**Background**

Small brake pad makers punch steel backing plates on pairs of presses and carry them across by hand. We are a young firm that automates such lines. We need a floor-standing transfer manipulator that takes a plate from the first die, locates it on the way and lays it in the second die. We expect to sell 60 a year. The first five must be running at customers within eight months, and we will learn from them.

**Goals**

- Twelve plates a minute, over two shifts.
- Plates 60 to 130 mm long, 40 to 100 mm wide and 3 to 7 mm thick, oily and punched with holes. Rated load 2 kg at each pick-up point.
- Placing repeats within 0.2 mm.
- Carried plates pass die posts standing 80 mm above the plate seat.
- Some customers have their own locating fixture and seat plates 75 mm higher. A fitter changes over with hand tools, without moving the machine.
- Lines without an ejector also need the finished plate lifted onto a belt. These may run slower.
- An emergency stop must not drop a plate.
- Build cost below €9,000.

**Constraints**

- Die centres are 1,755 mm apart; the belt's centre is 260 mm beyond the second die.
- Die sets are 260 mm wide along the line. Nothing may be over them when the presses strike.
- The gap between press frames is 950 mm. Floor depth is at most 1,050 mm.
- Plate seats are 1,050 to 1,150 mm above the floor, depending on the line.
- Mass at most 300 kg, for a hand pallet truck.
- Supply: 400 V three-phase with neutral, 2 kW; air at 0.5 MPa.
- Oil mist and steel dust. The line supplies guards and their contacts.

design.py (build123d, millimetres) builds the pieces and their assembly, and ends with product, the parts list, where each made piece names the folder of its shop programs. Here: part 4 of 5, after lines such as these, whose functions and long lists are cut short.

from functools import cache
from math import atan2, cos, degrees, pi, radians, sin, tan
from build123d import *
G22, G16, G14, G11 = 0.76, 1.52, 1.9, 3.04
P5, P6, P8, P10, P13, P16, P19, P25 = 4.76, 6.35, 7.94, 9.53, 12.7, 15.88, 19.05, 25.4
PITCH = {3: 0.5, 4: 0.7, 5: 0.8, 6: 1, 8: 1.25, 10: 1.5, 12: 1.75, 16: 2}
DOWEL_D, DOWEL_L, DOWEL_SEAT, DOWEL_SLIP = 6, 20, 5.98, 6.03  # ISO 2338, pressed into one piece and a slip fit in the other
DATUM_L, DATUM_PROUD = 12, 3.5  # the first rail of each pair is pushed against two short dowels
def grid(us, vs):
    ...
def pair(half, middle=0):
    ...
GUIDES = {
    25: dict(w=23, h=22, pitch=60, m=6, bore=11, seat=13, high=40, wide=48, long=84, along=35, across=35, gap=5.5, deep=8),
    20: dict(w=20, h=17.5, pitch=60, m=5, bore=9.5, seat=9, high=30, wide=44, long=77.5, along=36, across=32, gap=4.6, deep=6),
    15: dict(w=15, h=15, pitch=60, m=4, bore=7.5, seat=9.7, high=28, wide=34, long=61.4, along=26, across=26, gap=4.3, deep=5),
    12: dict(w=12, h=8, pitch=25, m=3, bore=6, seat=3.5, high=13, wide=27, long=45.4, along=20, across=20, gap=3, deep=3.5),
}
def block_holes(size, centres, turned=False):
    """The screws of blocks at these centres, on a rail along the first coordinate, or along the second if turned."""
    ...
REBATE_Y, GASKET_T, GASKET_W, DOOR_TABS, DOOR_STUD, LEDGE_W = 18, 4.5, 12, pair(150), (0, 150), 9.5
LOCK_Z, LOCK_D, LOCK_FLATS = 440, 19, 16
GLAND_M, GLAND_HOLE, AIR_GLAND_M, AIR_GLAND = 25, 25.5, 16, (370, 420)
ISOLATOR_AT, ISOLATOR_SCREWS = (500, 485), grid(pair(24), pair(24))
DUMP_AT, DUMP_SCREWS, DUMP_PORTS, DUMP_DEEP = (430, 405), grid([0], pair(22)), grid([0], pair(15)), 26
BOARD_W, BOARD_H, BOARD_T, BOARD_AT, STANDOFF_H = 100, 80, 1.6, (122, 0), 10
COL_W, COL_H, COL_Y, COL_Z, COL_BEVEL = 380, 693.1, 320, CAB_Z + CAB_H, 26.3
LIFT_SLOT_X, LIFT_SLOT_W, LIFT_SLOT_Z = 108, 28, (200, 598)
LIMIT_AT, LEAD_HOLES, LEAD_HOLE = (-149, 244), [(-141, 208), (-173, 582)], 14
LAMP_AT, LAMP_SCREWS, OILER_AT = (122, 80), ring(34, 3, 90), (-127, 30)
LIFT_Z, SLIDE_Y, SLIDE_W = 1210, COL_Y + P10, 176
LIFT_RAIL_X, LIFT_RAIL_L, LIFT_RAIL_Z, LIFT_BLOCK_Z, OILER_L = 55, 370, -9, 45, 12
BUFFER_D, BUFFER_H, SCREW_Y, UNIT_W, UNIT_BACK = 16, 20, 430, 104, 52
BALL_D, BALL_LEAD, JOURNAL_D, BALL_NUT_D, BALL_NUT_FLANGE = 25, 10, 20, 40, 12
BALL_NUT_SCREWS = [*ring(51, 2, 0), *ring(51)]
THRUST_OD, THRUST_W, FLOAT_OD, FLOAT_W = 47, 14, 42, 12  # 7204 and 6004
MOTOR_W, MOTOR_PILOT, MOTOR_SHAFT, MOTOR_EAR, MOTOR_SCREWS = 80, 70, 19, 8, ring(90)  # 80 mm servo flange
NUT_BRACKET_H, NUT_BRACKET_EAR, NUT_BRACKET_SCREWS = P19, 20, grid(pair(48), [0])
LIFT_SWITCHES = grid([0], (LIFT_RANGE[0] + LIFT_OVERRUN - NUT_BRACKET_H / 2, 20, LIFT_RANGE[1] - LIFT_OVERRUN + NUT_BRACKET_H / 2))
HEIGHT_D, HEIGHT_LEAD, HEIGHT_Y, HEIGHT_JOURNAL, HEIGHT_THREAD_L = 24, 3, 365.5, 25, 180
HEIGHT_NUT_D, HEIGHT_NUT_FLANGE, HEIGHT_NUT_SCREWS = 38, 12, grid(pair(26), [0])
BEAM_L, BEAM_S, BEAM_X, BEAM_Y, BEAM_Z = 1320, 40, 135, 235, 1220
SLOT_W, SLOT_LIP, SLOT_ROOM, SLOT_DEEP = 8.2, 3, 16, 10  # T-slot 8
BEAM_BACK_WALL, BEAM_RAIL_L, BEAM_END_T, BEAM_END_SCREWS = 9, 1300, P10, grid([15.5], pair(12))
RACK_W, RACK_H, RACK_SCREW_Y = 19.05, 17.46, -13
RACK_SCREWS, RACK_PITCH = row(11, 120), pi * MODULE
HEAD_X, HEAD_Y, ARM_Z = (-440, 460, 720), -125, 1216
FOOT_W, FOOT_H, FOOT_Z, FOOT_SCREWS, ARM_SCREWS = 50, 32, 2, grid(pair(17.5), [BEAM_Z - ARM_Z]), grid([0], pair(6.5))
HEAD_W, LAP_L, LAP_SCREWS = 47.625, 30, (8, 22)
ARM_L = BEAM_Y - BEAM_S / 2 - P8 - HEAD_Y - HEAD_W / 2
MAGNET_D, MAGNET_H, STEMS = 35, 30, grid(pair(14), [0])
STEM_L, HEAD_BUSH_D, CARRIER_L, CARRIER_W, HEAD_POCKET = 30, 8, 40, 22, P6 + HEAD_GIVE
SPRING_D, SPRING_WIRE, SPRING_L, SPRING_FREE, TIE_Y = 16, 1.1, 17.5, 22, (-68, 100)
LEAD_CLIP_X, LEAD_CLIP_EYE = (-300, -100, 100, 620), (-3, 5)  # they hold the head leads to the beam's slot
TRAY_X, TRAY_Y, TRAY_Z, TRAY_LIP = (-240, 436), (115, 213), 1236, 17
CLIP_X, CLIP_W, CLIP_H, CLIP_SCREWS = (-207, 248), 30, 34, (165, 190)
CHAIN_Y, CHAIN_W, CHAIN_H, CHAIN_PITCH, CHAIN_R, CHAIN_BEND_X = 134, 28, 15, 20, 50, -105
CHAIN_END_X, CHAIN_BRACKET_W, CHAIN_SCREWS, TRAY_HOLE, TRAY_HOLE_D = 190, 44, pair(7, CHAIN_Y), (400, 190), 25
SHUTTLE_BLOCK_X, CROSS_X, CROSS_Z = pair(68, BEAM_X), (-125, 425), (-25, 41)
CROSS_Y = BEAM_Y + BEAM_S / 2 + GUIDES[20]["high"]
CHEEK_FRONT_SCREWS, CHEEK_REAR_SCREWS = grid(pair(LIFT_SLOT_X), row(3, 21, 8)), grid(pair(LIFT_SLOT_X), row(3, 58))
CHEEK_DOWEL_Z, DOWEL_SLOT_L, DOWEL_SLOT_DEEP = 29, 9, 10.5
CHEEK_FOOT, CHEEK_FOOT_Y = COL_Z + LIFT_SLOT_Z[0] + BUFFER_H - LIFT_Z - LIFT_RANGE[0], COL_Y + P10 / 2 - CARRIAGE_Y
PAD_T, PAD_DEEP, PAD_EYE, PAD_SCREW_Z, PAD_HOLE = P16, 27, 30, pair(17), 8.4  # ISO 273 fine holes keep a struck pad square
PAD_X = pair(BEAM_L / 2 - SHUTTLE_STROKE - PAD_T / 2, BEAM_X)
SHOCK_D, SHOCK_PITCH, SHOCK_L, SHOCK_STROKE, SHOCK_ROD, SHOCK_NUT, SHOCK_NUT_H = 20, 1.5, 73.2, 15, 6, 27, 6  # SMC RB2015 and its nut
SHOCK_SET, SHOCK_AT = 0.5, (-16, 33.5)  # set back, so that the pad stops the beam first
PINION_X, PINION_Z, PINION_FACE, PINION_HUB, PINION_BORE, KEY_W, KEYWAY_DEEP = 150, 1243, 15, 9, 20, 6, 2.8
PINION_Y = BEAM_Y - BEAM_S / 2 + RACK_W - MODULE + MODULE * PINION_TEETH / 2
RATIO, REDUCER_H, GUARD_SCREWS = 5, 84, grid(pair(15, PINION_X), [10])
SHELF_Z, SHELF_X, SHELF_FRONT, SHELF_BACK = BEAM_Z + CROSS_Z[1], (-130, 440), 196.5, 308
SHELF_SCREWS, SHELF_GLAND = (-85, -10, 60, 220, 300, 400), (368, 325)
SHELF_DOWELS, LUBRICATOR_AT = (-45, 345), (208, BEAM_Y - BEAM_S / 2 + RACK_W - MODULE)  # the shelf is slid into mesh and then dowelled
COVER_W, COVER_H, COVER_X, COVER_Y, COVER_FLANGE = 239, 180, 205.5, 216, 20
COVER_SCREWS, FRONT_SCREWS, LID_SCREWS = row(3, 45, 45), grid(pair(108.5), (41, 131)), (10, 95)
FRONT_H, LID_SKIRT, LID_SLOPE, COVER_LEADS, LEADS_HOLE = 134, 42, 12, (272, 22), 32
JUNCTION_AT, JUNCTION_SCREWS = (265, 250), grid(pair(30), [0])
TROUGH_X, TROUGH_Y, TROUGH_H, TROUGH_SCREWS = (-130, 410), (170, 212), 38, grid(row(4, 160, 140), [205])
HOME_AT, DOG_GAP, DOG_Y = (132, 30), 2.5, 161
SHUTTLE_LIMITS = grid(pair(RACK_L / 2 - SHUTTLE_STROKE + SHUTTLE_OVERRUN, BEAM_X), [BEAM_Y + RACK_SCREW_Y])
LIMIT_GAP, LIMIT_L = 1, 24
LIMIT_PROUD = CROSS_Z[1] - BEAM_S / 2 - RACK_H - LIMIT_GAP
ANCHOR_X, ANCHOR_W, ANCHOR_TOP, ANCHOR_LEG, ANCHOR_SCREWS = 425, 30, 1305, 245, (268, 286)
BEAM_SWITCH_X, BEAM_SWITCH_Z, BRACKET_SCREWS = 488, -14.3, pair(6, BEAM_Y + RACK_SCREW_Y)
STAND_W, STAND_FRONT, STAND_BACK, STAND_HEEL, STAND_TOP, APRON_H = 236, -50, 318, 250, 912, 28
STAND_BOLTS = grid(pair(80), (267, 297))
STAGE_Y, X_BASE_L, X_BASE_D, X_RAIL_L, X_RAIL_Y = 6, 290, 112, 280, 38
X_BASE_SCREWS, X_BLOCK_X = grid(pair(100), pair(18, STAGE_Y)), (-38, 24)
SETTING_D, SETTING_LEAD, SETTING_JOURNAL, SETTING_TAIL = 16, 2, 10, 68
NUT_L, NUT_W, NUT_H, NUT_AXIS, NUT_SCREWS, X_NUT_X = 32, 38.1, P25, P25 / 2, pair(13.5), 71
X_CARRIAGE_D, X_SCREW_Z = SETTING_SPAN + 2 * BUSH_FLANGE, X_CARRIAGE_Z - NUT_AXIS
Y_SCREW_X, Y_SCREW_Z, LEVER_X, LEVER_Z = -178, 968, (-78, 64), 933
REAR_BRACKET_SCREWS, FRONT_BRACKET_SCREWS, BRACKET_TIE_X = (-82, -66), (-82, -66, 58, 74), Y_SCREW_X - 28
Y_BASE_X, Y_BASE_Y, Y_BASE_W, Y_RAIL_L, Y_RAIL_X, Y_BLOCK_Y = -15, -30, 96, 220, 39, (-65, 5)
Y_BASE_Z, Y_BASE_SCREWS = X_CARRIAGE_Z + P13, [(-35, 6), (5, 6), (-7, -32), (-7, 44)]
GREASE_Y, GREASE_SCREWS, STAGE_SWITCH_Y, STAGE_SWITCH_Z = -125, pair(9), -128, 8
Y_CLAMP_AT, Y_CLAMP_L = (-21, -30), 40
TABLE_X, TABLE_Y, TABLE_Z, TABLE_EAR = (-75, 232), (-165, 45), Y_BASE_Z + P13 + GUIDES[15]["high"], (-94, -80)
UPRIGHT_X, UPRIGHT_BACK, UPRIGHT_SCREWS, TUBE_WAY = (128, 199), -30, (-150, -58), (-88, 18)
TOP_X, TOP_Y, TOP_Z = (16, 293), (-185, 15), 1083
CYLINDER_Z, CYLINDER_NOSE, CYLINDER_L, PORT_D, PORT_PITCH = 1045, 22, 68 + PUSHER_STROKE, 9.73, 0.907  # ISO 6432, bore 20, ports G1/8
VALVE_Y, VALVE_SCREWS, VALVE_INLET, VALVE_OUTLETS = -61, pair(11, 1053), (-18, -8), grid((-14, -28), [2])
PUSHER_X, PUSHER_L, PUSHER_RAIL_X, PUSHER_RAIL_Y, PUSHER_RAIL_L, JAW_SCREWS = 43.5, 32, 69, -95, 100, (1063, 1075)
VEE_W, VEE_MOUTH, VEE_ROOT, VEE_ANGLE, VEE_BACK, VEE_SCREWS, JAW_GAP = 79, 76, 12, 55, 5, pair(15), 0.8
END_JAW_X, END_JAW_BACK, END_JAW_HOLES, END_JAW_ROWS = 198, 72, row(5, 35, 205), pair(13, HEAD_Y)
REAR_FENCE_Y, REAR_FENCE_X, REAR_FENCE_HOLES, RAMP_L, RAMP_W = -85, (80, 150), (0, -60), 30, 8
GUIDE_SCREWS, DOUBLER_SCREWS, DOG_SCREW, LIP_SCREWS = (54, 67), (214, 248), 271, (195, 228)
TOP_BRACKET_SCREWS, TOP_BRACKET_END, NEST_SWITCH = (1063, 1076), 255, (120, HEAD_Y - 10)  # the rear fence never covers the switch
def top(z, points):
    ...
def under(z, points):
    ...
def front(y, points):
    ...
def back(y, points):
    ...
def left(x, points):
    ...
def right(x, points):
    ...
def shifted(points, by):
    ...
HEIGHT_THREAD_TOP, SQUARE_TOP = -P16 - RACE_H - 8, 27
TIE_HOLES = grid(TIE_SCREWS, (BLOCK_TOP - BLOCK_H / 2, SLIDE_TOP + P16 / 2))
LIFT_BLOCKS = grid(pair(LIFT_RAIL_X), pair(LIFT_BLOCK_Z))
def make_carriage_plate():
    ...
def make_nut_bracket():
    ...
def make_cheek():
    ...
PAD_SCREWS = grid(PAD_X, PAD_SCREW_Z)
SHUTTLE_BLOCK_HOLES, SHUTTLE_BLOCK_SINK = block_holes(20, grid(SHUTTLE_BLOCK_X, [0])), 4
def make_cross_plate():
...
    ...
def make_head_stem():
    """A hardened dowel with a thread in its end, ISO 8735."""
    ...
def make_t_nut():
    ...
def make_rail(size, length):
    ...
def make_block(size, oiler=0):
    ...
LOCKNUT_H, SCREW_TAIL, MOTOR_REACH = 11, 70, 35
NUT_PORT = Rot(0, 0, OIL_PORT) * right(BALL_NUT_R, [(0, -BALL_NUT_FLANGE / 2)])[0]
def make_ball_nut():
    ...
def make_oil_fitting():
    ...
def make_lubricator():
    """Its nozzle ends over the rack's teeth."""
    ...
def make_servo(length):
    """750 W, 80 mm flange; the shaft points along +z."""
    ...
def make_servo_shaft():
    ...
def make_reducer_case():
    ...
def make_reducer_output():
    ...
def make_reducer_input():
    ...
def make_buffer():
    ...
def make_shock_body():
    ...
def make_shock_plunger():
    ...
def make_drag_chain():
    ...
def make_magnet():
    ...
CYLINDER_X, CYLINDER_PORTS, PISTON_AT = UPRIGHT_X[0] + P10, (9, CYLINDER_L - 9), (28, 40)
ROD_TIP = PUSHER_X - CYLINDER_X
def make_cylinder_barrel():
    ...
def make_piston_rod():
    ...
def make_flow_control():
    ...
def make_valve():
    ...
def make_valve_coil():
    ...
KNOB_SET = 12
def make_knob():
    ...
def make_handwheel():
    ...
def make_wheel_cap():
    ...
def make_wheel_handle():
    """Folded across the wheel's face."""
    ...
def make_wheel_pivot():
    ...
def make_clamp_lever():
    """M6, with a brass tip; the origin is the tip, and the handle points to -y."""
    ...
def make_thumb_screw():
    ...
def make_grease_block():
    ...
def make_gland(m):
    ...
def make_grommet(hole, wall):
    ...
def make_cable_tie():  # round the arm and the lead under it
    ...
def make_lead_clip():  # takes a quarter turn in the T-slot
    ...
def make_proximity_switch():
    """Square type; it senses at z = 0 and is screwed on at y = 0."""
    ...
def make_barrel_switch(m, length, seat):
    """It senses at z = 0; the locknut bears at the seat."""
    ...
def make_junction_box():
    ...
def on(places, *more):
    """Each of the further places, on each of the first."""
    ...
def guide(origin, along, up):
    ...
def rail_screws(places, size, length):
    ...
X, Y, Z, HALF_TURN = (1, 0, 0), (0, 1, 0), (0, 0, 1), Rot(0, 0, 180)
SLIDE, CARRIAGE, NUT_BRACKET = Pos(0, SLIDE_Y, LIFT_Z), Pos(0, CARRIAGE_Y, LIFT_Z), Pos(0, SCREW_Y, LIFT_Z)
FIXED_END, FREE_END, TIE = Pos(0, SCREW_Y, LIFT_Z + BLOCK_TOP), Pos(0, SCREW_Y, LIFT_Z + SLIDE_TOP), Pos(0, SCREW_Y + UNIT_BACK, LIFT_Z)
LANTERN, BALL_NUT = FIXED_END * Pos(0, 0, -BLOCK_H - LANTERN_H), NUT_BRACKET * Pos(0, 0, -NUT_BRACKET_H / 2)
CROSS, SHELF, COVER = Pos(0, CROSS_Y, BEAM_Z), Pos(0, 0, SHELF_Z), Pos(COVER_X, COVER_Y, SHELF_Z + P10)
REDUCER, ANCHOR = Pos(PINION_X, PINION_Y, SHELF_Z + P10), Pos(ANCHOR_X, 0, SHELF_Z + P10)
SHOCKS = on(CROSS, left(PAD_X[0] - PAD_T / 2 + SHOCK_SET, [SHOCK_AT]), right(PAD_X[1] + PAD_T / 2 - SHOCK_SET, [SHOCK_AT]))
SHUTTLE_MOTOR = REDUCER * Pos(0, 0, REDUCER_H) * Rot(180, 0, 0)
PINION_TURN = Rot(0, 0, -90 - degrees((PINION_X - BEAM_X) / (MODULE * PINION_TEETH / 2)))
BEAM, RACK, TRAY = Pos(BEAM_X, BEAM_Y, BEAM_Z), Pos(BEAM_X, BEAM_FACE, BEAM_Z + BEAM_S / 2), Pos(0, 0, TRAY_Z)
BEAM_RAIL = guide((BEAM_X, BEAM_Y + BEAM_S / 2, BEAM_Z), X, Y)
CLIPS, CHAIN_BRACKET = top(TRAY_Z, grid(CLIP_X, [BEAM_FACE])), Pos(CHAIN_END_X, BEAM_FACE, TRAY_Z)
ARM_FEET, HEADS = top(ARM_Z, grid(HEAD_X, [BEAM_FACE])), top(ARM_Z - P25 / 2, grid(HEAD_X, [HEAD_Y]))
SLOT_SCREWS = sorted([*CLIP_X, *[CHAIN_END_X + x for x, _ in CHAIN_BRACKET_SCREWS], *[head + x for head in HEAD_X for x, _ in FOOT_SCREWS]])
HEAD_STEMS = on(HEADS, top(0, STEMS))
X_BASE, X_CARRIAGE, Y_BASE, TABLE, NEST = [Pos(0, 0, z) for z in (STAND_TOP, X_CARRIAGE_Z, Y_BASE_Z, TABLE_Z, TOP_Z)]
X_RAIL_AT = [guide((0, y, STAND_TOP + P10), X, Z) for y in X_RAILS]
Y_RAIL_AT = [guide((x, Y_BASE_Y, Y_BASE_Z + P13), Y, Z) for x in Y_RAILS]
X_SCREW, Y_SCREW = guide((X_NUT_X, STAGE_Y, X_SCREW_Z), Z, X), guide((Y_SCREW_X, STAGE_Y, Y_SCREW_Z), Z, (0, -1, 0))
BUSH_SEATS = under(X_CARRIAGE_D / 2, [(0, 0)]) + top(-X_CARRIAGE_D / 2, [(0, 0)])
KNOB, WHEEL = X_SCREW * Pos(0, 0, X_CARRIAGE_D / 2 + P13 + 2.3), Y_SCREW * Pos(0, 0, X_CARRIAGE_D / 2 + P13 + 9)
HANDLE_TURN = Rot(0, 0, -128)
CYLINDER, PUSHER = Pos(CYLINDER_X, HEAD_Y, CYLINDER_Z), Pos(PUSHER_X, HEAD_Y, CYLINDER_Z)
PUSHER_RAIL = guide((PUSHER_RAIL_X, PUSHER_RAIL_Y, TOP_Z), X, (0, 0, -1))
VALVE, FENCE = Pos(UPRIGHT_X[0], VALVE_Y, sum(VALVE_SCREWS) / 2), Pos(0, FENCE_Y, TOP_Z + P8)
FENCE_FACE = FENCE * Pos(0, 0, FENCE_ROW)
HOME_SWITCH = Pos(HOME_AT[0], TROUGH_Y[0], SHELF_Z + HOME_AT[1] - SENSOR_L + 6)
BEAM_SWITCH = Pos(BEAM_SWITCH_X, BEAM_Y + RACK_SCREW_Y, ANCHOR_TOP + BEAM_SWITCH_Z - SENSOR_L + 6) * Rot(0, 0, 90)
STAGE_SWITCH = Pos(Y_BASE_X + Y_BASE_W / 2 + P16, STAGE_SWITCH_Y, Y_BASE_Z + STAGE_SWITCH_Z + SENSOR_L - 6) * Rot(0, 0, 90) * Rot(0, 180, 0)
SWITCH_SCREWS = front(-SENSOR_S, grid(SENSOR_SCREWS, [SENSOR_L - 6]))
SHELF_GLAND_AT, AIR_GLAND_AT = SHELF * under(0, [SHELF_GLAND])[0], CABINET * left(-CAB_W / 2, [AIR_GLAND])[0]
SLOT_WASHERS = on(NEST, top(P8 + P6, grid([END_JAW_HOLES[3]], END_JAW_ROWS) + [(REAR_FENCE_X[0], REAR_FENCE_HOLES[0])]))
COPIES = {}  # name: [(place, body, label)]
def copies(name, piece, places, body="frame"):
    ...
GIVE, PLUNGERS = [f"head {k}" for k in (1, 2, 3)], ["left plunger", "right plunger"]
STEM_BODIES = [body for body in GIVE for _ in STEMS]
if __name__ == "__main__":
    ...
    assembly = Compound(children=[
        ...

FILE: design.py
        *copies("Tie bar screw", cap(5, 16), on(TIE, back(P6, TIE_HOLES)), "slide"),  # Tie bar screw
        *copies("Lift switch", make_barrel_switch(12, 45, UNIT_BACK + P6 - 35), on(TIE, back(35 - UNIT_BACK, LIFT_SWITCHES)), "slide"),  # Lift switch
        *copies("Lift block", make_block(25, OILER_L), [guide((x, SLIDE_Y + P16, LIFT_Z + z), (0, 0, z), Y) for x, z in LIFT_BLOCKS], "carriage"),  # Lift block
        *copies("Carriage plate", make_carriage_plate(), CARRIAGE, "carriage"),  # Carriage plate
        *copies("Lift block screw", cap(6, 20), on(CARRIAGE, back(P13, block_holes(25, LIFT_BLOCKS, True))), "carriage"),  # Lift block screw
        *copies("Nut bracket", make_nut_bracket(), NUT_BRACKET, "carriage"),  # Nut bracket
        *copies("Nut bracket screw", cap(8, 30), on(CARRIAGE, back(P13 + NUT_BRACKET_EAR, NUT_BRACKET_SCREWS)), "carriage"),  # Nut bracket screw
        *copies("Ball nut", make_ball_nut(), BALL_NUT, "carriage"),  # Ball nut
        *copies("Oil fitting", make_oil_fitting(), BALL_NUT * NUT_PORT, "carriage"),  # Oil fitting
        *copies("Ball nut screw", cap(6, 25), on(NUT_BRACKET, under(-NUT_BRACKET_H / 2 - BALL_NUT_FLANGE, BALL_NUT_SCREWS)), "carriage"),  # Ball nut screw
        *copies("Cheek", make_cheek(), on(CARRIAGE, [Pos(x, 0, 0) for x in pair(LIFT_SLOT_X)]), "carriage"),  # Cheek
        *copies("Cheek dowel", make_dowel(), on(CARRIAGE, back(-DOWEL_L / 2, grid(pair(LIFT_SLOT_X), [CHEEK_DOWEL_Z]))), "carriage"),  # Cheek dowel
        *copies("Cheek buffer", make_buffer(), on(CARRIAGE, under(CHEEK_FOOT, grid(pair(LIFT_SLOT_X), [CHEEK_FOOT_Y]))), "carriage"),  # Cheek buffer
        *copies("Cheek rear screw", cap(8, 25), on(CARRIAGE, back(P13, CHEEK_REAR_SCREWS)), "carriage"),  # Cheek rear screw
        *copies("Cross plate", make_cross_plate(), CROSS, "carriage"),  # Cross plate
        *copies("Cheek front screw", flat_head(8, 30), on(CROSS, front(0, CHEEK_FRONT_SCREWS)), "carriage"),  # Cheek front screw
        *copies("Shuttle block", make_block(20, OILER_L), on(BEAM_RAIL, [Pos(x - BEAM_X, 0, 0) * Rot(0, 0, turn) for x, turn in zip(SHUTTLE_BLOCK_X, (0, 180))]), "carriage"),  # Shuttle block
        *copies("Shuttle block screw", cap(5, 14), on(CROSS, back(P13 - SHUTTLE_BLOCK_SINK, SHUTTLE_BLOCK_HOLES)), "carriage"),  # Shuttle block screw
        *copies("End pad", make_end_pad(), on(CROSS, [Pos(x, 0, 0) for x in PAD_X]), "carriage"),  # End pad
        *copies("End pad screw with thread lock", cap(8, 25), on(CROSS, back(P13, PAD_SCREWS)), "carriage"),  # End pad screw with thread lock
        *copies("Shock absorber", make_shock_body(), SHOCKS, "carriage"),  # Shock absorber
        *copies("Shock plunger", make_shock_plunger(), SHOCKS, PLUNGERS),  # Shock plunger
        *copies("Shock locknut", nut("", SHOCK_D, SHOCK_NUT, SHOCK_NUT_H), on(SHOCKS, under(SHOCK_SET - PAD_T, [(0, 0)])), "carriage"),  # Shock locknut
        *copies("Pinion guard", make_pinion_guard(), CROSS * Pos(0, P13, 0), "carriage"),  # Pinion guard
        *copies("Guard screw with thread lock", button(4, 8), on(CROSS, back(P13 + G14, GUARD_SCREWS)), "carriage"),  # Guard screw with thread lock
        *copies("Drive shelf", make_drive_shelf(), SHELF, "carriage"),  # Drive shelf
        *copies("Shelf screw", cap(6, 20), on(SHELF, top(P10, grid(SHELF_SCREWS, [CROSS_Y + P13 / 2]))), "carriage"),  # Shelf screw
        *copies("Shelf dowel", make_dowel(), on(SHELF, top(-DOWEL_L / 2, grid(SHELF_DOWELS, [CROSS_Y + P13 / 2]))), "carriage"),  # Shelf dowel
        *copies("Rack lubricator", make_lubricator(), on(SHELF, top(P10, [LUBRICATOR_AT])), "carriage"),  # Rack lubricator
        *copies("Reducer case", make_reducer_case(), REDUCER, "carriage"),  # Reducer case
        *copies("Reducer output", make_reducer_output(), REDUCER * PINION_TURN, "pinion"),  # Reducer output
        *copies("Reducer input", make_reducer_input(), REDUCER, "shuttle rotor"),  # Reducer input
        *copies("Reducer screw", flat_head(6, 20), on(REDUCER, under(-P10, MOTOR_SCREWS)), "carriage"),  # Reducer screw
        *copies("Pinion", make_pinion(), Pos(PINION_X, PINION_Y, PINION_Z) * PINION_TURN, "pinion"),  # Pinion
        *copies("Pinion set screw with thread lock", grub(5, 6), on(Pos(PINION_X, PINION_Y, PINION_Z) * PINION_TURN, right(PINION_BORE / 2 + 8.5, [(0, PINION_FACE + PINION_HUB / 2)])), "pinion"),  # Pinion set screw with thread lock
        *copies("Shuttle servo", make_servo(94), SHUTTLE_MOTOR, "carriage"),  # Shuttle servo
        *copies("Shuttle servo shaft", make_servo_shaft(), SHUTTLE_MOTOR, "shuttle rotor"),  # Shuttle servo shaft
        *copies("Shuttle servo screw", cap(6, 20), on(SHUTTLE_MOTOR, under(-MOTOR_EAR, MOTOR_SCREWS)), "carriage"),  # Shuttle servo screw
        *copies("Junction box", make_junction_box(), SHELF * Pos(*JUNCTION_AT, P10), "carriage"),  # Junction box
        *copies("Junction screw with thread lock", cap(4, 12), on(SHELF, top(P10 + 4, shifted(JUNCTION_SCREWS, JUNCTION_AT))), "carriage"),  # Junction screw with thread lock
        *copies("Drive cover", make_drive_cover(), COVER, "carriage"),  # Drive cover
        *copies("Cover clinch nut", clinch_nut(4), on(COVER, front(SHELF_BACK - COVER_Y, grid(LID_SCREWS, [COVER_H - 14])), back(G14, FRONT_SCREWS)), "carriage"),  # Cover clinch nut
        *copies("Drive cover screw with thread lock", button(4, 8), on(SHELF, back(SHELF_BACK + G14, [(COVER_X + x, P10 / 2) for x in COVER_SCREWS])), "carriage"),  # Drive cover screw with thread lock
        *copies("Cover grommet", make_grommet(LEADS_HOLE, G14), on(COVER, right(COVER_W / 2, shifted([COVER_LEADS], (-COVER_Y, 0)))), "carriage"),  # Cover grommet
        *copies("Drive lid", make_drive_lid(), COVER * Pos(0, 0, COVER_H), "carriage"),  # Drive lid
        *copies("Lid screw with thread lock", button(4, 8), on(COVER, back(SHELF_BACK + 2 * G14 - COVER_Y, grid(LID_SCREWS, [COVER_H - 14]))), "carriage"),  # Lid screw with thread lock
        *copies("Drive front", make_drive_front(), COVER, "carriage"),  # Drive front
        *copies("Drive front screw with thread lock", button(4, 6), on(COVER, front(-G16, FRONT_SCREWS)), "carriage"),  # Drive front screw with thread lock
        *copies("Cable trough", make_cable_trough(), SHELF, "carriage"),  # Cable trough
        *copies("Trough clinch nut", clinch_nut(3), on(SHELF, back(TROUGH_Y[0] + G14, HOME_HOLES)), "carriage"),  # Trough clinch nut
        *copies("Trough screw with thread lock", button(4, 8), on(SHELF, under(-G14, TROUGH_SCREWS)), "carriage"),  # Trough screw with thread lock
        *copies("Chain anchor", make_chain_anchor(), ANCHOR, "carriage"),  # Chain anchor
        *copies("Anchor screw with thread lock", cap(5, 12), on(ANCHOR, top(P5, grid([0], ANCHOR_SCREWS))), "carriage"),  # Anchor screw with thread lock
        *copies("Switch bracket", make_switch_bracket(), Pos(ANCHOR_X, BEAM_Y + RACK_SCREW_Y, ANCHOR_TOP), "carriage"),  # Switch bracket
        *copies("Switch bracket screw with thread lock", button(4, 10), top(ANCHOR_TOP + P5, grid([ANCHOR_X], BRACKET_SCREWS)), "carriage"),  # Switch bracket screw with thread lock
        *copies("Shuttle switch", make_proximity_switch(), [HOME_SWITCH, BEAM_SWITCH], "carriage"),  # Shuttle switch
        *copies("Shuttle switch screw", cap(3, 22), on([HOME_SWITCH, BEAM_SWITCH], SWITCH_SCREWS), "carriage"),  # Shuttle switch screw
        *copies("Shuttle limit switch", make_barrel_switch(8, LIMIT_L, P10 + LIMIT_PROUD), on(SHELF, top(-LIMIT_PROUD, SHUTTLE_LIMITS)), "carriage"),  # Shuttle limit switch
        *copies("Shelf gland", make_gland(GLAND_M), SHELF_GLAND_AT, "carriage"),  # Shelf gland
        *copies("Shelf gland nut", nut("", GLAND_M, 30, 5), on(SHELF_GLAND_AT, under(-P10, [(0, 0)])), "carriage"),  # Shelf gland nut
        *copies("Beam", make_beam(), BEAM, "beam"),  # Beam
        *copies("Shuttle rail", make_rail(20, BEAM_RAIL_L), BEAM_RAIL, "beam"),  # Shuttle rail
        *copies("Shuttle rail screw", cap(5, 20), rail_screws(BEAM_RAIL, 20, BEAM_RAIL_L), "beam"),  # Shuttle rail screw
        *copies("Rack", make_rack(), RACK, "beam"),  # Rack
        *copies("Rack screw", flat_head(5, 25), on(BEAM, top(BEAM_S / 2 + RACK_H, grid(RACK_SCREWS, [RACK_SCREW_Y]))), "beam"),  # Rack screw
        *copies("Beam end", make_beam_end(), on(BEAM, [Pos(-BEAM_L / 2 - BEAM_END_T, 0, 0), Pos(BEAM_L / 2, 0, 0)]), "beam"),  # Beam end
        *copies("Beam end screw", cap(5, 25), on(BEAM, left(-BEAM_L / 2 - BEAM_END_T, BEAM_END_SCREWS), right(BEAM_L / 2 + BEAM_END_T, BEAM_END_SCREWS)), "beam"),  # Beam end screw
        *copies("Slot nut", make_t_nut(), front(BEAM_FACE, grid(SLOT_SCREWS, [BEAM_Z])), "beam"),  # Slot nut
        *copies("Tray clip", make_tray_clip(), CLIPS, "beam"),  # Tray clip
        *copies("Chain bracket", make_chain_bracket(), CHAIN_BRACKET, "beam"),  # Chain bracket
        *copies("Clip screw with thread lock", button(5, 14), on(CLIPS, front(-P5, [(0, BEAM_Z - TRAY_Z)])), "beam"),  # Clip screw with thread lock
        *copies("Chain bracket screw with thread lock", button(5, 12), on(CHAIN_BRACKET, front(-G11, CHAIN_BRACKET_SCREWS)), "beam"),  # Chain bracket screw with thread lock
        *copies("Chain tray", make_chain_tray(), TRAY, "beam"),  # Chain tray
        *copies("Centre dog", make_centre_dog(), on(TRAY, top(G14, [(HOME_AT[0], DOG_Y)])), "beam"),  # Centre dog
        *copies("Centre dog screw with thread lock", button(4, 10), on(TRAY, under(0, [(HOME_AT[0], DOG_Y)])), "beam"),  # Centre dog screw with thread lock
        *copies("Tray grommet", make_grommet(TRAY_HOLE_D, G14), on(TRAY, top(G14, [TRAY_HOLE])), "beam"),  # Tray grommet
        *copies("Tray screw with thread lock", button(4, 6), on(TRAY, top(G14, grid(CLIP_X, CLIP_SCREWS))), "beam"),  # Tray screw with thread lock
        *copies("Drag chain", make_drag_chain(), Pos(0, CHAIN_Y, 0), "carriage"),  # Drag chain
        *copies("Chain screw with thread lock", button(3, 8), top(ANCHOR_TOP + 2, grid([ANCHOR_X], CHAIN_SCREWS)) + top(TRAY_Z + G14 + 2, grid([CHAIN_END_X], CHAIN_SCREWS)), ["carriage"] * 2 + ["beam"] * 2),  # Chain screw with thread lock
        *copies("Arm foot", make_arm_foot(), ARM_FEET, "beam"),  # Arm foot
        *copies("Arm foot screw", cap(5, 16), on(ARM_FEET, front(-P8, FOOT_SCREWS)), "beam"),  # Arm foot screw
        *copies("Arm", make_arm(), on(ARM_FEET, [Pos(0, -P8 - ARM_L, 0)]), "beam"),  # Arm
        *copies("Arm screw", flat_head(5, 20), on(ARM_FEET, back(0, ARM_SCREWS)), "beam"),  # Arm screw
        *copies("Cable tie", make_cable_tie(), top(ARM_Z, grid(HEAD_X, TIE_Y)), "beam"),  # Cable tie
        *copies("Lead clip", make_lead_clip(), front(BEAM_FACE, grid(LEAD_CLIP_X, [BEAM_Z])), "beam"),  # Lead clip
        *copies("Head block", make_head_block(), HEADS, "beam"),  # Head block
        *copies("Head screw", cap(5, 25), on(HEADS, top(P25, [(0, HEAD_W / 2 + y) for y in LAP_SCREWS])), "beam"),  # Head screw
        *copies("Head bush", make_head_bush(), on(HEADS, under(P25, STEMS)), "beam"),  # Head bush
        *copies("Head spring", make_head_spring(), on(HEADS, [Pos(0, 0, P6)]), "beam"),  # Head spring
        *copies("Magnet carrier", make_magnet_carrier(), HEADS, GIVE),  # Magnet carrier
        *copies("Head stem", make_head_stem(), HEAD_STEMS, STEM_BODIES),  # Head stem
        *copies("Stem washer", washer("ISO7089 M4", 4.3, 9, 0.8), on(HEAD_STEMS, [Pos(0, 0, STEM_L)]), STEM_BODIES),  # Stem washer
        *copies("Stem screw with thread lock", button(4, 6), on(HEAD_STEMS, [Pos(0, 0, STEM_L + 0.8)]), STEM_BODIES),  # Stem screw with thread lock
        *copies("Magnet screw with thread lock", flat_head(6, 16), on(HEADS, [Pos(0, 0, P6)]), GIVE),  # Magnet screw with thread lock
        *copies("Magnet", make_magnet(), HEADS, GIVE),  # Magnet
        *copies("Stand foot", make_stand_foot(), Pos(0, (STAND_HEEL + STAND_BACK) / 2, COL_Z)),  # Stand foot
        *copies("Stand cheek", make_stand_cheek(), top(COL_Z, grid(pair(STAND_W / 2 - P10 / 2), [0]))),  # Stand cheek
        *copies("Stand top", make_stand_top(), Pos(0, 0, STAND_TOP - P10)),  # Stand top
        *copies("Stand apron", make_stand_apron(), Pos(0, STAND_FRONT, STAND_TOP)),  # Stand apron
        *copies("Stand bolt", cap(8, 30), top(COL_Z + P19, STAND_BOLTS)),  # Stand bolt
        *copies("X base", make_x_base(), X_BASE),  # X base
        *copies("X base screw", flat_head(6, 20), on(X_BASE, top(P10, X_BASE_SCREWS))),  # X base screw
        *copies("X rail dowel", make_dowel(DOWEL_D, DATUM_L), on(X_BASE, top(P10 + DATUM_PROUD - DATUM_L, X_DATUMS))),  # X rail dowel
        *copies("X rail", make_rail(15, X_RAIL_L), X_RAIL_AT),  # X rail
        *copies("X rail screw", cap(4, 16), rail_screws(X_RAIL_AT, 15, X_RAIL_L)),  # X rail screw
        *copies("End block", make_end_block(), on(X_BASE, top(P10, grid(END_BLOCK_X, [STAGE_Y])))),  # End block
        *copies("End block screw", flat_head(5, 20), on(X_BASE, under(0, END_BLOCK_HOLES))),  # End block screw
        *copies("Setting bush", make_setting_bush(), on([X_SCREW, Y_SCREW], BUSH_SEATS), ["frame"] * 2 + ["x stage"] * 2),  # Setting bush
        *copies("Setting screw", make_setting_screw(), [X_SCREW, Y_SCREW], ["knob", "handwheel"]),  # Setting screw
        *copies("Setting nut", make_setting_nut(), [Pos(X_NUT_X, STAGE_Y, X_SCREW_Z), Pos(Y_SCREW_X, STAGE_Y, Y_SCREW_Z) * Rot(0, 0, 90) * Rot(180, 0, 0)], ["x stage", "y stage"]),  # Setting nut
        *copies("Knob", make_knob(), KNOB, "knob"),  # Knob
        *copies("Handwheel", make_handwheel(), WHEEL, "handwheel"),  # Handwheel
        *copies("Handwheel cap", make_wheel_cap(), WHEEL, "handwheel"),  # Handwheel cap
        *copies("Handwheel handle", make_wheel_handle(), WHEEL * HANDLE_TURN, "handwheel"),  # Handwheel handle
        *copies("Handwheel pivot", make_wheel_pivot(), WHEEL * HANDLE_TURN, "handwheel"),  # Handwheel pivot
        *copies("Hub set screw with thread lock", grub(5, 6), on(KNOB, right(10, [(0, KNOB_SET + 9)])) + on(WHEEL, right(10, [(0, KNOB_SET)])), ["knob", "handwheel"]),  # Hub set screw with thread lock

        *copies("X block", make_block(15), [guide((x, y, STAND_TOP + P10), X, Z) for x, y in X_BLOCKS], "x stage"),  # X block
        *copies("X carriage", make_x_carriage(), X_CARRIAGE, "x stage"),  # X carriage
        *copies("X block screw", cap(4, 12), on(X_CARRIAGE, top(P13 - X_BLOCK_SINK, block_holes(15, X_BLOCKS))), "x stage"),  # X block screw
        *copies("X nut screw", cap(5, 20), on(X_CARRIAGE, top(P13, X_NUT_HOLES)), "x stage"),  # X nut screw
        *copies("Front bracket", make_front_bracket(), X_CARRIAGE * Pos(0, STAGE_Y - X_CARRIAGE_D / 2, 0), "x stage"),  # Front bracket
        *copies("Rear bracket", make_rear_bracket(), X_CARRIAGE * Pos(0, STAGE_Y + X_CARRIAGE_D / 2, 0), "x stage"),  # Rear bracket
        *copies("Front bracket screw", cap(5, 20), on(X_CARRIAGE, front(STAGE_Y - X_CARRIAGE_D / 2 - P13, grid(FRONT_BRACKET_SCREWS, [P13 / 2]))), "x stage"),  # Front bracket screw
        *copies("Rear bracket screw", cap(5, 20), on(X_CARRIAGE, back(STAGE_Y + X_CARRIAGE_D / 2 + P13, grid(REAR_BRACKET_SCREWS, [P13 / 2]))), "x stage"),  # Rear bracket screw
        *copies("Bracket tie", make_bracket_tie(), Pos(BRACKET_TIE_X, STAGE_Y, Y_SCREW_Z), "x stage"),  # Bracket tie
        *copies("Bracket tie screw", cap(6, 25), on(X_CARRIAGE, front(STAGE_Y - X_CARRIAGE_D / 2 - P13, [TIE_EYE]), back(STAGE_Y + X_CARRIAGE_D / 2 + P13, [TIE_EYE])), "x stage"),  # Bracket tie screw
        *copies("Clamp lever", make_clamp_lever(), [front(X_RAILS[0] - GUIDES[15]["w"] / 2, [(x, LEVER_Z)])[0] * Rot(0, 0, turn) for x, turn in zip(LEVER_X, (0, 18))], "x stage"),  # Clamp lever
        *copies("Y base", make_y_base(), Y_BASE, "x stage"),  # Y base
        *copies("Y base screw", flat_head(6, 25), on(Y_BASE, top(P13, Y_BASE_SCREWS)), "x stage"),  # Y base screw
        *copies("Y rail dowel", make_dowel(DOWEL_D, DATUM_L), on(Y_BASE, top(P13 + DATUM_PROUD - DATUM_L, Y_DATUMS)), "x stage"),  # Y rail dowel
        *copies("Y rail", make_rail(15, Y_RAIL_L), Y_RAIL_AT, "x stage"),  # Y rail
        *copies("Y rail screw", cap(4, 16), rail_screws(Y_RAIL_AT, 15, Y_RAIL_L), "x stage"),  # Y rail screw
        *copies("Grease block", make_grease_block(), Y_BASE * Pos(Y_BASE_X, GREASE_Y, P13), "x stage"),  # Grease block
        *copies("Grease block screw", cap(4, 25), on(Y_BASE, top(P13 + 15, GREASE_HOLES)), "x stage"),  # Grease block screw
        *copies("Switch spacer", make_switch_spacer(), Y_BASE * Pos(Y_BASE_X + Y_BASE_W / 2, STAGE_SWITCH_Y, 0), "x stage"),  # Switch spacer
        *copies("Stage switch", make_proximity_switch(), STAGE_SWITCH, "x stage"),  # Stage switch
        *copies("Stage switch screw", cap(3, 40), on(STAGE_SWITCH, SWITCH_SCREWS), "x stage"),  # Stage switch screw
        *copies("Y block", make_block(15), [guide((x, y, Y_BASE_Z + P13), Y, Z) for x, y in Y_BLOCKS], "y stage"),  # Y block
        *copies("Station table", make_station_table(), TABLE, "y stage"),  # Station table
        *copies("Y block screw", cap(4, 14), on(TABLE, top(P10, block_holes(15, Y_BLOCKS, True))), "y stage"),  # Y block screw
        *copies("Y clamp screw", grub(8, Y_CLAMP_L), on(Y_BASE, top(P13 + Y_CLAMP_L, [Y_CLAMP_AT])), "y stage"),  # Y clamp screw
        *copies("Nut arm", make_nut_arm(), Pos(Y_SCREW_X, STAGE_Y, Y_SCREW_Z), "y stage"),  # Nut arm
        *copies("Nut arm screw", cap(5, 20), on(TABLE, top(P10, grid(TABLE_EAR, [STAGE_Y]))), "y stage"),  # Nut arm screw
        *copies("Y nut screw", cap(5, 20), under(Y_SCREW_Z - NUT_AXIS - NUT_ARM_T, [(Y_SCREW_X + x, STAGE_Y) for x in NUT_SCREWS]), "y stage"),  # Y nut screw
        *copies("Left upright", make_left_upright(), Pos(UPRIGHT_X[0], 0, UPRIGHT_Z), "y stage"),  # Left upright
        *copies("Right upright", make_right_upright(), Pos(UPRIGHT_X[1], 0, UPRIGHT_Z), "y stage"),  # Right upright
        *copies("Upright screw", cap(5, 20), on(TABLE, under(0, UPRIGHT_HOLES)), "y stage"),  # Upright screw
        *copies("Top bracket", make_top_bracket(), Pos(UPRIGHT_X[1] + P10, TOP_BRACKET_Y, TOP_Z), "y stage"),  # Top bracket
        *copies("Top bracket screw", cap(4, 16), left(UPRIGHT_X[1], grid([TOP_BRACKET_Y], TOP_BRACKET_SCREWS)), "y stage"),  # Top bracket screw
        *copies("Nest plate", make_nest_plate(), NEST, "y stage"),  # Nest plate
        *copies("Nest screw", flat_head(5, 16), on(NEST, top(P8, NEST_SCREWS)), "y stage"),  # Nest screw
        *copies("Cylinder barrel", make_cylinder_barrel(), CYLINDER, "y stage"),  # Cylinder barrel
        *copies("Cylinder nut", nut("", CYLINDER_NOSE, 30, 8), left(UPRIGHT_X[0], [(HEAD_Y, CYLINDER_Z)]), "y stage"),  # Cylinder nut
        *copies("Flow control", make_flow_control(), on(CYLINDER, front(-13.5, grid(CYLINDER_PORTS, [0]))), "y stage"),  # Flow control
        *copies("Valve", make_valve(), VALVE, "y stage"),  # Valve
        *copies("Valve coil", make_valve_coil(), VALVE, "y stage"),  # Valve coil
        *copies("Valve screw", cap(3, 16), right(CYLINDER_X, grid([VALVE_Y], VALVE_SCREWS)), "y stage"),  # Valve screw
        *copies("Pusher rail", make_rail(12, PUSHER_RAIL_L), PUSHER_RAIL, "y stage"),  # Pusher rail
        *copies("Pusher rail screw", cap(3, 10), rail_screws(PUSHER_RAIL, 12, PUSHER_RAIL_L), "y stage"),  # Pusher rail screw
        *copies("Nest switch", make_barrel_switch(8, 24, P8 - 0.3), on(NEST, under(P8 - 0.3, [NEST_SWITCH])), "y stage"),  # Nest switch
        *copies("End jaw", make_end_jaw(), NEST * Pos(END_JAW_X, HEAD_Y, P8), "y stage"),  # End jaw
        *copies("Rear fence", make_rear_fence(), NEST * Pos(0, REAR_FENCE_Y, P8), "y stage"),  # Rear fence
        *copies("Slot washer", washer("ISO7089 M6", 6.4, 12, 1.6), SLOT_WASHERS, "y stage"),  # Slot washer
        *copies("Slot screw", cap(6, 14), on(SLOT_WASHERS, [Pos(0, 0, 1.6)]), "y stage"),  # Slot screw
        *copies("Thumb screw", make_thumb_screw(), on(NEST, top(P8 + P6, [(REAR_FENCE_X[1], REAR_FENCE_HOLES[0])])), "y stage"),  # Thumb screw
        *copies("Front fence", make_front_fence(), FENCE, "y stage"),  # Front fence
        *copies("Front fence screw", cap(5, 16), on(NEST, under(0, FENCE_HOLES)), "y stage"),  # Front fence screw
        *copies("Entry guide", make_entry_guide(), FENCE_FACE, "y stage"),  # Entry guide
        *copies("Fence doubler", make_fence_doubler(), FENCE_FACE, "y stage"),  # Fence doubler
        *copies("Stop dog", make_stop_dog(), FENCE_FACE * Pos(DOG_SCREW, 0, 0), "y stage"),  # Stop dog
        *copies("Guide screw", button(4, 12), on(FENCE, front(-P5, FENCE_FRONT_HOLES)), "y stage"),  # Guide screw
        *copies("Fence lip", make_fence_lip(), FENCE * Pos(0, 0, P19), "y stage"),  # Fence lip
        *copies("Lip screw", button(4, 8), on(FENCE, top(P19 + G14, grid(LIP_SCREWS, [P13 / 2]))), "y stage"),  # Lip screw
        *copies("Piston rod", make_piston_rod(), CYLINDER, "pusher"),  # Piston rod
        *copies("Rod nut", nut("ISO4035 M8", 8, 13, 4), on(PUSHER, right(PUSHER_L / 2, [(0, 0)])), "pusher"),  # Rod nut
        *copies("Pusher block", make_block(12), PUSHER_RAIL * Pos(PUSHER_X - PUSHER_RAIL_X, 0, 0), "pusher"),  # Pusher block
        *copies("Pusher bracket", make_pusher_bracket(), PUSHER, "pusher"),  # Pusher bracket
        *copies("Pusher block screw", cap(3, 14), on(PUSHER, under(PUSHER_SEAT - PUSHER_T, PUSHER_HOLES)), "pusher"),  # Pusher block screw
        *copies("Pusher jaw", make_pusher_jaw(), Pos(PUSHER_X - PUSHER_L / 2, HEAD_Y, TOP_Z), "pusher"),  # Pusher jaw
        *copies("Pusher jaw screw with thread lock", cap(4, 16), left(PUSHER_X - PUSHER_L / 2 - P8, grid([HEAD_Y], JAW_SCREWS)), "pusher"),  # Pusher jaw screw with thread lock
        *copies("Pusher vee", make_pusher_vee(), Pos(PUSHER_X - PUSHER_L / 2 + VEE_BACK, HEAD_Y, TOP_Z + VEE_Z), "pusher"),  # Pusher vee
        *copies("Vee screw with thread lock", cap(4, 16), left(PUSHER_X - PUSHER_L / 2 - P8, shifted(VEE_HOLES, (HEAD_Y, TOP_Z))), "pusher"),  # Vee screw with thread lock
    ])

    GREY, ORANGE, SLATE, WHITE = "#8d948b paint", "#f2451c paint", "#566378 paint", "#efeef3 paint"
    S235, DC01, C45, ALU, BRONZE, INOX = "mild steel S235", "steel DC01", "steel C45", "aluminium 6061-T6", "phosphor bronze", "stainless steel 304"
    MADE = [
        (S235, GREY, "Leg sleeve, Sleeve cap, Sleeve pad, Cross brace, Side rail, Leg, Leg foot, Cabinet top, Well tube, Well floor, Column face, Column back, Column left, "
                     "Column right, Column base, Bridge ledge, Shoulder, Slide stop, Stand foot, Stand cheek, Stand top, Stand apron, Station table, Left upright, Right upright"),
        (DC01, GREY, "Cabinet floor, Cabinet front, Cabinet back, Left wall, Right wall, Door rebate, Door ledge, Bulkhead, Cabinet hatch, "
                     "Column cover, Hood, Hood face, Drive cover, Drive lid"),
        (DC01, WHITE, "Door"),
        (S235, WHITE, "Door tab"),
        (DC01, ORANGE, "Cable trough, Chain tray"),
        (S235, ORANGE, "Tray clip"),
        (DC01, "blackened steel", "Limit strap, Chain bracket, Pinion guard, Fence lip"),
        (DC01, "zinc steel", "Lock cam"),
        (S235, "blackened steel", "Chain anchor, Switch bracket, Centre dog, Height slide, Bridge, Thrust cap, Slide clamp, Bearing block, Bearing cap, Top plate, "
                                  "Tie bar, Carriage plate, Nut bracket, Cheek, Cross plate, End pad, Drive shelf, End block, Nut arm, Rear fence"),
        (S235, SLATE, "X base, X carriage, Front bracket, Rear bracket, Bracket tie, Y base, Switch spacer, Top bracket, Fence doubler"),
        (S235, "zinc steel", "Beam end, Magnet carrier, Nest plate, Front fence, Stop dog"),
        (C45, "blackened steel", "Height screw, Setting screw, Rack, Pinion, Seal collar"),
        ("alloy steel 42CrMo4", "blackened steel", "Pusher jaw, Pusher vee, End jaw"),
        (INOX, "stainless steel", "Drive front, Pendant hook"),
        (ALU, "aluminium", "Motor lantern, Arm foot, Head block"),
        (ALU, "#45443f anodised aluminium", "Arm, Pusher bracket"),
        ("aluminium 6063-T6", "aluminium", "Beam"),
        ("aluminium 5052-H32", "#17151b paint", "Rating plate"),
        (BRONZE, "bronze", "Bridge bush, Height nut, Head bush, Setting bush, Setting nut"),
        ("brass C260", "brass", "Entry guide"),
        ("galvanised steel DX51D", "zinc steel", "Electrical panel"),
        ("spring steel", "steel", "Head spring"),
        ("FR4", "green", "Magnet board"),
    ]

    def thread(d, pitch, places, length, male=False):
        """Threads that run from each place into the face."""
        return [{"male": male, "d": d, "pitch": pitch, "from": list(p.position), "to": list((p * Pos(0, 0, -length)).position)} for p in places]

    def unit(name, finish, grams, threads=None, material=None):
        return {"bought": name, "finish": finish, "grams": grams, **({"threads": threads} if threads else {}), **({"material": material} if material else {})}

    def block_threads(size):
        g = GUIDES[size]
        return thread(g["m"], PITCH[g["m"]], top(g["high"], block_holes(size, [(0, 0)])), g["deep"])

    O = [(0, 0)]
    BLACK, PALE, BLUE = "black plastic", "#d9dadc plastic", "#2fb4ee plastic"
    LIFT_GUIDE = "profile rail HG25 x 370 with HGH25CA blocks and E2 oil cartridges"
    SHUTTLE_GUIDE = "profile rail HG20 x 1300 with HGH20CA blocks and E2 oil cartridges"
    SHOCK = "self-compensating hydraulic shock absorber SMC RB2015, M20 x 1.5, stroke 15, 58.8 J, with return spring"
    X_GUIDE, Y_GUIDE = "profile rail HG15 x 280 with HGH15CA blocks", "profile rail HG15 x 220 with HGH15CA blocks"
    PUSHER_GUIDE = "profile rail MGN12 x 100 with MGN12H block"
    LIFT_SERVO = "AC servo motor 230 V 750 W 2.39 N m 3000 rpm, 23-bit absolute encoder, brake 3.2 N m 24 V"
    SHUTTLE_SERVO = "AC servo motor 230 V 750 W 2.39 N m 3000 rpm, 23-bit absolute encoder"
    BALL_SET = "ball screw SFU2510, 25 x 10, with flanged nut and machined ends"
    GEARBOX = "planetary reducer 80 mm, 5:1, 50 N m, clamp hub at the input, keyed output"
    PAIR, THRUST = "angular contact ball bearing 7204 B 2RS, 20 x 47 x 14", "thrust ball bearing 51105, 25 x 42 x 11"
    AIR_CYLINDER, AIR_VALVE = "air cylinder ISO 6432, bore 20, stroke 50, with two reed switches", "solenoid valve 5/2, 24 V 2.5 W, push-in ports, silenced exhausts"
    HANDHELD, SIGNAL = "hand-held pendant with 7-inch touch screen, 24 V 7 W, two-channel emergency stop", "folding LED signal lamp, three colours, 24 V 3 W"
    WHEEL_80, AIR_SET = "handwheel 80, bore 10, with folding handle", "air filter regulator G1/4 with lockable shut-off, gauge and bracket"
    MAIN_SWITCH = "mains isolator switch 4-pole 400 V 25 A, with lockable handle"
    SQUARE_SWITCH = unit("inductive proximity switch SN04, 24 V, 5 mm", BLUE, 25)
    GLAND = unit("cable gland M25 x 1.5", BLACK, 18, thread(GLAND_M, 1.5, top(0, O), 15, True), "PA6")
    MULTI_GLAND = GLAND | {"bought": "cable gland M25 x 1.5 with multi-hole seal"}
    TOOTHED = unit("toothed lock washer DIN 6798 A 4.3", "zinc steel", 0.2)
    BUFFER = unit("urethane buffer 16 x 20 with M6 stud", BLACK, 10, thread(6, 1, top(0, O), 9, True))
    GLAND_NUT = unit("gland locknut M25 x 1.5", BLACK, 4, thread(GLAND_M, 1.5, top(5, O), 5), "PA6")
    BOUGHT = {
        "Levelling foot": unit("levelling foot M16, 80 mm base with anchor lug", "zinc steel", 410, thread(16, 2, top(72, O), 52, True)),
        "Fan": unit("fan 120 x 25, 24 V 5 W", BLACK, 150), "Vent filter": unit("louvred vent with filter mat for a 120 fan, IP54", PALE, 70),
        "Lock": unit("cam lock 19 mm", "chrome", 45, thread(LOCK_D, 1, top(0, O), 15, True) + thread(5, 0.8, under(0.2 - REBATE_Y - G14 - G11, O), 11)),
        "Lock nut": unit("thin nut M19 x 1", "zinc steel", 6, thread(LOCK_D, 1, top(4, O), 4)),
        "Pendant case": unit(HANDHELD, "#5b6069 plastic", 900), "Pendant bezel": unit(HANDHELD, "#17181c plastic", 400),
        "Pendant screen": unit(HANDHELD, "#4d6f8c plastic", 120), "Pendant strip": unit(HANDHELD, BLACK, 3),
        "Pendant hanger": unit(HANDHELD, "chrome", 35), "Pendant strap": unit(HANDHELD, "#1c1a20 plastic", 40),
        "Stop collar": unit(HANDHELD, "#f0c818 plastic", 5), "Emergency stop button": unit(HANDHELD, "#e01820 plastic", 30),
        "Pause button": unit(HANDHELD, "#d01820 plastic", 12), "Start button": unit(HANDHELD, "#12b04c plastic", 12),
        "Mode selector": unit(HANDHELD, BLACK, 20),
        "DIN rail": unit("DIN rail TS35 x 7.5, 360 long", "zinc steel", 120),
        "Main breaker": unit("circuit breaker 3-pole 400 V C16, DIN rail clip", PALE, 330),
        "Control breaker": unit("circuit breaker 2-pole 230 V C4, DIN rail clip", PALE, 220),
        "Contactor": unit("contactor 3-pole 400 V 18 A, coil 24 V with suppressor, DIN rail clip", "#4a4d52 plastic", 480),
        "Safety relay": unit("two-channel safety relay 24 V, two instant and three delayed contacts, DIN rail clip", "#f0c818 plastic", 190),
        "Power supply": unit("power supply 230 V to 24 V 5 A, DIN rail clip", "aluminium", 600),
        "Controller": unit("PLC 24 V with two pulse axes, 24 inputs and 16 outputs, DIN rail clip", "#3a3d44 plastic", 450),
        "Terminal strip": unit("terminal blocks 2.5 mm2, 36 ways with earth terminals, DIN rail clip", "#9a9c9e plastic", 420),
        "Servo drive": unit("AC servo drive 230 V 750 W, 5.5 A rated, 17 A peak, quick stop, dynamic brake, safe torque off, brake output",
                            "#2b2d31 plastic", 1300),
        "Braking resistor": unit("braking resistor 50 ohm 200 W, aluminium housed", "aluminium", 350),
        "Mains filter": unit("mains filter 3-phase 400 V 16 A", "zinc steel", 650),
        "Board standoff": unit("hexagon standoff M3 x 10, male and female", "brass", 2,
                               thread(3, 0.5, top(0, O), 5, True) + thread(3, 0.5, top(STANDOFF_H, O), 7)),
        "Isolator": unit(MAIN_SWITCH, "#4a4d52 plastic", 220, thread(4, 0.7, right(0, ISOLATOR_SCREWS), 8)),
        "Isolator handle": unit(MAIN_SWITCH, BLACK, 60),
        "Toothed washer": TOOTHED, "Stud washer": TOOTHED,
        "Door gasket": unit("self-adhesive foam strip 12 x 4.5", "black rubber", 14, material="foam"),
        "Edge trim": unit("edge trim for 3 mm sheet", "black rubber", 18, material="rubber EPDM"),
        "Cable tie": unit("cable tie 3.6 x 140", BLACK, 0.6, material="PA6"),
        "Lead clip": unit("quarter-turn cable clip for slot 8, for a 4.5 lead", BLACK, 1, material="PA6"),
        "Filter regulator": unit(AIR_SET, "#ddd8bd paint", 410), "Pressure gauge": unit(AIR_SET, BLACK, 40),
        "Dump valve": unit("solenoid valve 3/2, normally closed, 24 V 2.5 W, push-in ports, silenced exhaust", "aluminium", 150,
                           thread(4, 0.7, left(0, DUMP_SCREWS), 8)),
        "Air tube gland": unit("cable gland M16 x 1.5", BLACK, 8, thread(AIR_GLAND_M, 1.5, top(0, O), 15, True), "PA6"),
        "Air gland nut": unit("gland locknut M16 x 1.5", BLACK, 2, thread(AIR_GLAND_M, 1.5, top(5, O), 5), "PA6"),
        "Cable gland": GLAND, "Column gland": MULTI_GLAND, "Roof gland": MULTI_GLAND, "Shelf gland": MULTI_GLAND,
        "Gland nut": GLAND_NUT, "Shelf gland nut": GLAND_NUT,
        **{name: unit(f"rubber grommet for a hole of {hole}", "black rubber", grams, material="rubber EPDM")
           for name, hole, grams in (("Lamp grommet", LEAD_HOLE, 1), ("Lead bushing", LEAD_HOLE, 1.5), ("Tray grommet", TRAY_HOLE_D, 1.5),
                                     ("Cover grommet", LEADS_HOLE, 2))},
        "Lamp base": unit(SIGNAL, "#1d1b20 plastic", 220, thread(4, 0.7, under(0, LAMP_SCREWS), 7)), "Lamp lens": unit(SIGNAL, "#cfd0d6 plastic", 70),
        "Lamp pivot": unit(SIGNAL, "chrome", 1.5),
        "Oil cup": unit("oil cup M8, nylon", "#efe9d2 plastic", 12, thread(8, 1.25, top(0, O), 8, True)),
        "Oil fitting": unit("straight push-in fitting M6, 4 mm tube", "brass", 5, thread(6, 1, top(0, O), 6, True)),
        "Rack lubricator": unit("single-point oil lubricator 15 ml, 12 months, drip nozzle M10 x 1", PALE, 35, thread(10, 1, top(0, O), 9, True)),
        "Lower limit switch": SQUARE_SWITCH, "Shuttle switch": SQUARE_SWITCH, "Stage switch": SQUARE_SWITCH,
        "Lift switch": unit("inductive proximity switch M12 x 1, 24 V, 4 mm", "nickel", 30, thread(12, 1, under(0, O), 23, True)),
        "Nest switch": unit("inductive proximity switch M8 x 1, 24 V, 2 mm", "nickel", 12, thread(8, 1, under(0, O), 7.6, True)),
        "Shuttle limit switch": unit("inductive proximity switch M8 x 1, 24 V, 2 mm", "nickel", 12, thread(8, 1, under(0, O), P10 + LIMIT_PROUD, True)),
        "Thrust bearing housing washer": unit(THRUST, "steel", 30), "Thrust bearing shaft washer": unit(THRUST, "steel", 28),
        "Fixed bearing outer ring": unit(PAIR, "steel", 75), "Fixed bearing inner ring": unit(PAIR, "steel", 35),
        "Floating bearing outer ring": {"bought": "BEARING 6004"}, "Floating bearing inner ring": {"bought": "BEARING 6004"},  # sealed, 2RS
        "Lip seal": unit("shaft seal 28 x 38 x 7 NBR", "black rubber", 7, material="rubber NBR"),  # its lip rubs on the collar; drawn just clear
        "Lift rail": unit(LIFT_GUIDE, "steel", 1180), "Lift block": unit(LIFT_GUIDE, "steel", 535, block_threads(25)),
        "Shuttle rail": unit(SHUTTLE_GUIDE, "steel", 2870), "Shuttle block": unit(SHUTTLE_GUIDE, "steel", 315, block_threads(20)),
        "X rail": unit(X_GUIDE, "#3c3f46 steel", 400), "X block": unit(X_GUIDE, "blackened steel", 180, block_threads(15)),
        "Y rail": unit(Y_GUIDE, "steel", 320), "Y block": unit(Y_GUIDE, "blackened steel", 180, block_threads(15)),
        "Pusher rail": unit(PUSHER_GUIDE, "steel", 65), "Pusher block": unit(PUSHER_GUIDE, "steel", 54, block_threads(12)),
        "Lift servo": unit(LIFT_SERVO, "black paint", 2900), "Lift servo shaft": unit(LIFT_SERVO, "steel", 210),
        "Shuttle servo": unit(SHUTTLE_SERVO, "black paint", 2050), "Shuttle servo shaft": unit(SHUTTLE_SERVO, "steel", 210),
        "Coupling": unit("clamp coupling 40 x 50, bores 17 and 19, 17 N m", "aluminium", 140),
        "Ball screw": unit(BALL_SET, "steel", 1550, thread(JOURNAL_D, 1, top(-2 * THRUST_W + 1, O), 17, True)),
        "Ball nut": unit(BALL_SET, "steel", 560, thread(6, 1, [NUT_PORT], 8)),
        "Locknut": unit("bearing locknut M20 x 1 with locking screw", "blackened steel", 38, thread(JOURNAL_D, 1, top(0, O), LOCKNUT_H)),
        "Reducer case": unit(GEARBOX, "aluminium", 1750, thread(6, 1, under(0, MOTOR_SCREWS) + top(REDUCER_H, MOTOR_SCREWS), 14)),
        "Reducer output": unit(GEARBOX, "steel", 220), "Reducer input": unit(GEARBOX, "steel", 120),
        "Lift buffer": BUFFER, "Cheek buffer": BUFFER,
        "Shock absorber": unit(SHOCK, "blackened steel", 135, thread(SHOCK_D, SHOCK_PITCH, top(0, O), SHOCK_L, True)), "Shock plunger": unit(SHOCK, "chrome", 15),
        "Shock locknut": unit("thin nut M20 x 1.5, 27 across flats", "blackened steel", 15, thread(SHOCK_D, SHOCK_PITCH, top(SHOCK_NUT_H, O), SHOCK_NUT_H)),
        "Head stem": unit("hardened dowel pin ISO 8735 6 x 30, tapped M4", "steel", 6, thread(4, 0.7, top(STEM_L, O), 6)),
        "Y clamp screw": unit("socket set screw M8 x 40 with brass tip", "blackened steel", 12, thread(8, 1.25, top(0, O), Y_CLAMP_L - 2, True)),
        "Junction box": unit("sensor and actuator box 24 V, six M8 sockets and spring terminals", BLACK, 90),
        "Slot nut": unit("T-slot nut, slot 8, M5", "zinc steel", 8, thread(5, 0.8, top(-0.6, O), SLOT_DEEP - 1.3)),
        "Drag chain": unit("drag chain 15 x 28, pitch 20, R50, 1 m, with end brackets", "#1f1e22 plastic", 220, material="PA6"),
        "Magnet": unit("holding electromagnet 35 x 30, 24 V 6 W, 300 N, with Hall part-present switch", "chrome", 190, thread(6, 1, top(0, O), 12)),
        "Knob": unit("fluted knob 36, bore 10", BLACK, 70, thread(5, 0.8, right(11, [(0, KNOB_SET + 9)]), 6)),
        "Handwheel": unit(WHEEL_80, BLACK, 130, thread(5, 0.8, right(11, [(0, KNOB_SET)]), 6)),
        "Handwheel cap": unit(WHEEL_80, "#f06a14 plastic", 5), "Handwheel handle": unit(WHEEL_80, BLACK, 15), "Handwheel pivot": unit(WHEEL_80, "chrome", 1),
        "Clamp lever": unit("adjustable clamp lever M6 x 32 with brass tip", "#2c2e33 paint", 35, thread(6, 1, under(0, O), 32, True)),
        "Thumb screw": unit("knurled thumb screw M6 x 14, head 12 x 16", "zinc steel", 16, thread(6, 1, top(0, O), 14, True)),
        "Grease block": unit("grease distributor, four outlets", "aluminium", 35),  # its four lines to the blocks are left out
        "Cylinder barrel": unit(AIR_CYLINDER, "stainless steel", 150,
                                thread(CYLINDER_NOSE, 1.5, right(0, O), 20, True) + thread(PORT_D, PORT_PITCH, front(-13.5, grid(CYLINDER_PORTS, [0])), 7)),
        "Piston rod": unit(AIR_CYLINDER, "chrome", 55, thread(8, 1.25, left(ROD_TIP, O), 20, True)),
        "Cylinder nut": unit("thin nut M22 x 1.5", "zinc steel", 22, thread(CYLINDER_NOSE, 1.5, top(8, O), 8)),
        "Flow control": unit("elbow flow control G1/8, 4 mm tube", "brass", 16, thread(PORT_D, PORT_PITCH, top(0, O), 6, True)),
        "Valve": unit(AIR_VALVE, "#1d3a30 paint", 90, thread(3, 0.5, right(0, [(0, z - sum(VALVE_SCREWS) / 2) for z in VALVE_SCREWS]), 10)),
        "Valve coil": unit(AIR_VALVE, "#f2f2f2 plastic", 35),
    }
    PLANNED = {
        "Height screw": thread(HEIGHT_D, HEIGHT_LEAD, top(HEIGHT_THREAD_TOP, O), HEIGHT_THREAD_L, True),
        "Height nut": thread(HEIGHT_D, HEIGHT_LEAD, under(-HEIGHT_NUT_FLANGE, O), HEIGHT_NUT_FLANGE + P16 - 0.4),
        "Setting screw": thread(SETTING_D, SETTING_LEAD, top(THREAD_HALF, O), 2 * THREAD_HALF, True),
        "Setting nut": thread(SETTING_D, SETTING_LEAD, right(NUT_L / 2, O), NUT_L),
        "End pad": thread(SHOCK_D, SHOCK_PITCH, right(PAD_T / 2, [SHOCK_AT]), PAD_T),
        "Pusher bracket": thread(8, 1.25, right(PUSHER_L / 2, O), PUSHER_L),
    }
    pieces = {name: {"folder": name.lower().replace(" ", "_"), "material": material, "finish": finish} for material, finish,
              names in MADE for name in names.split(", ")}
    for name, threads in PLANNED.items():
        pieces[name]["threads"] = threads
    pieces |= BOUGHT
    for name, ((_, _, label), *_) in COPIES.items():
        pieces.setdefault(name, {"bought": label, **({"finish": "stainless steel"} if label.startswith("ISO7380") else {})})

    def each(*names):
        """All copies of these pieces; a name with a number is that copy."""
        return [c for name in names for c in ([f"{name}-{k + 1}" for k in range(len(COPIES[name]))] if name in COPIES else [name])]

    bodies = {"frame": []}
    for name, placed in COPIES.items():
        for copy, (_, body, _) in zip(each(name), placed):
            bodies.setdefault(body, []).append(copy)

    def joined(how, *pairs):
        """Copy to copy in their order, or all of one name to the only copy of the other."""
        out = []
        for a, b in pairs:
            first, second = each(a), each(b)
            out += [[p, q, how] for p, q in zip(first, second * len(first) if len(second) == 1 else second)]
        return out

    WALLS = ("Left wall", "Right wall")
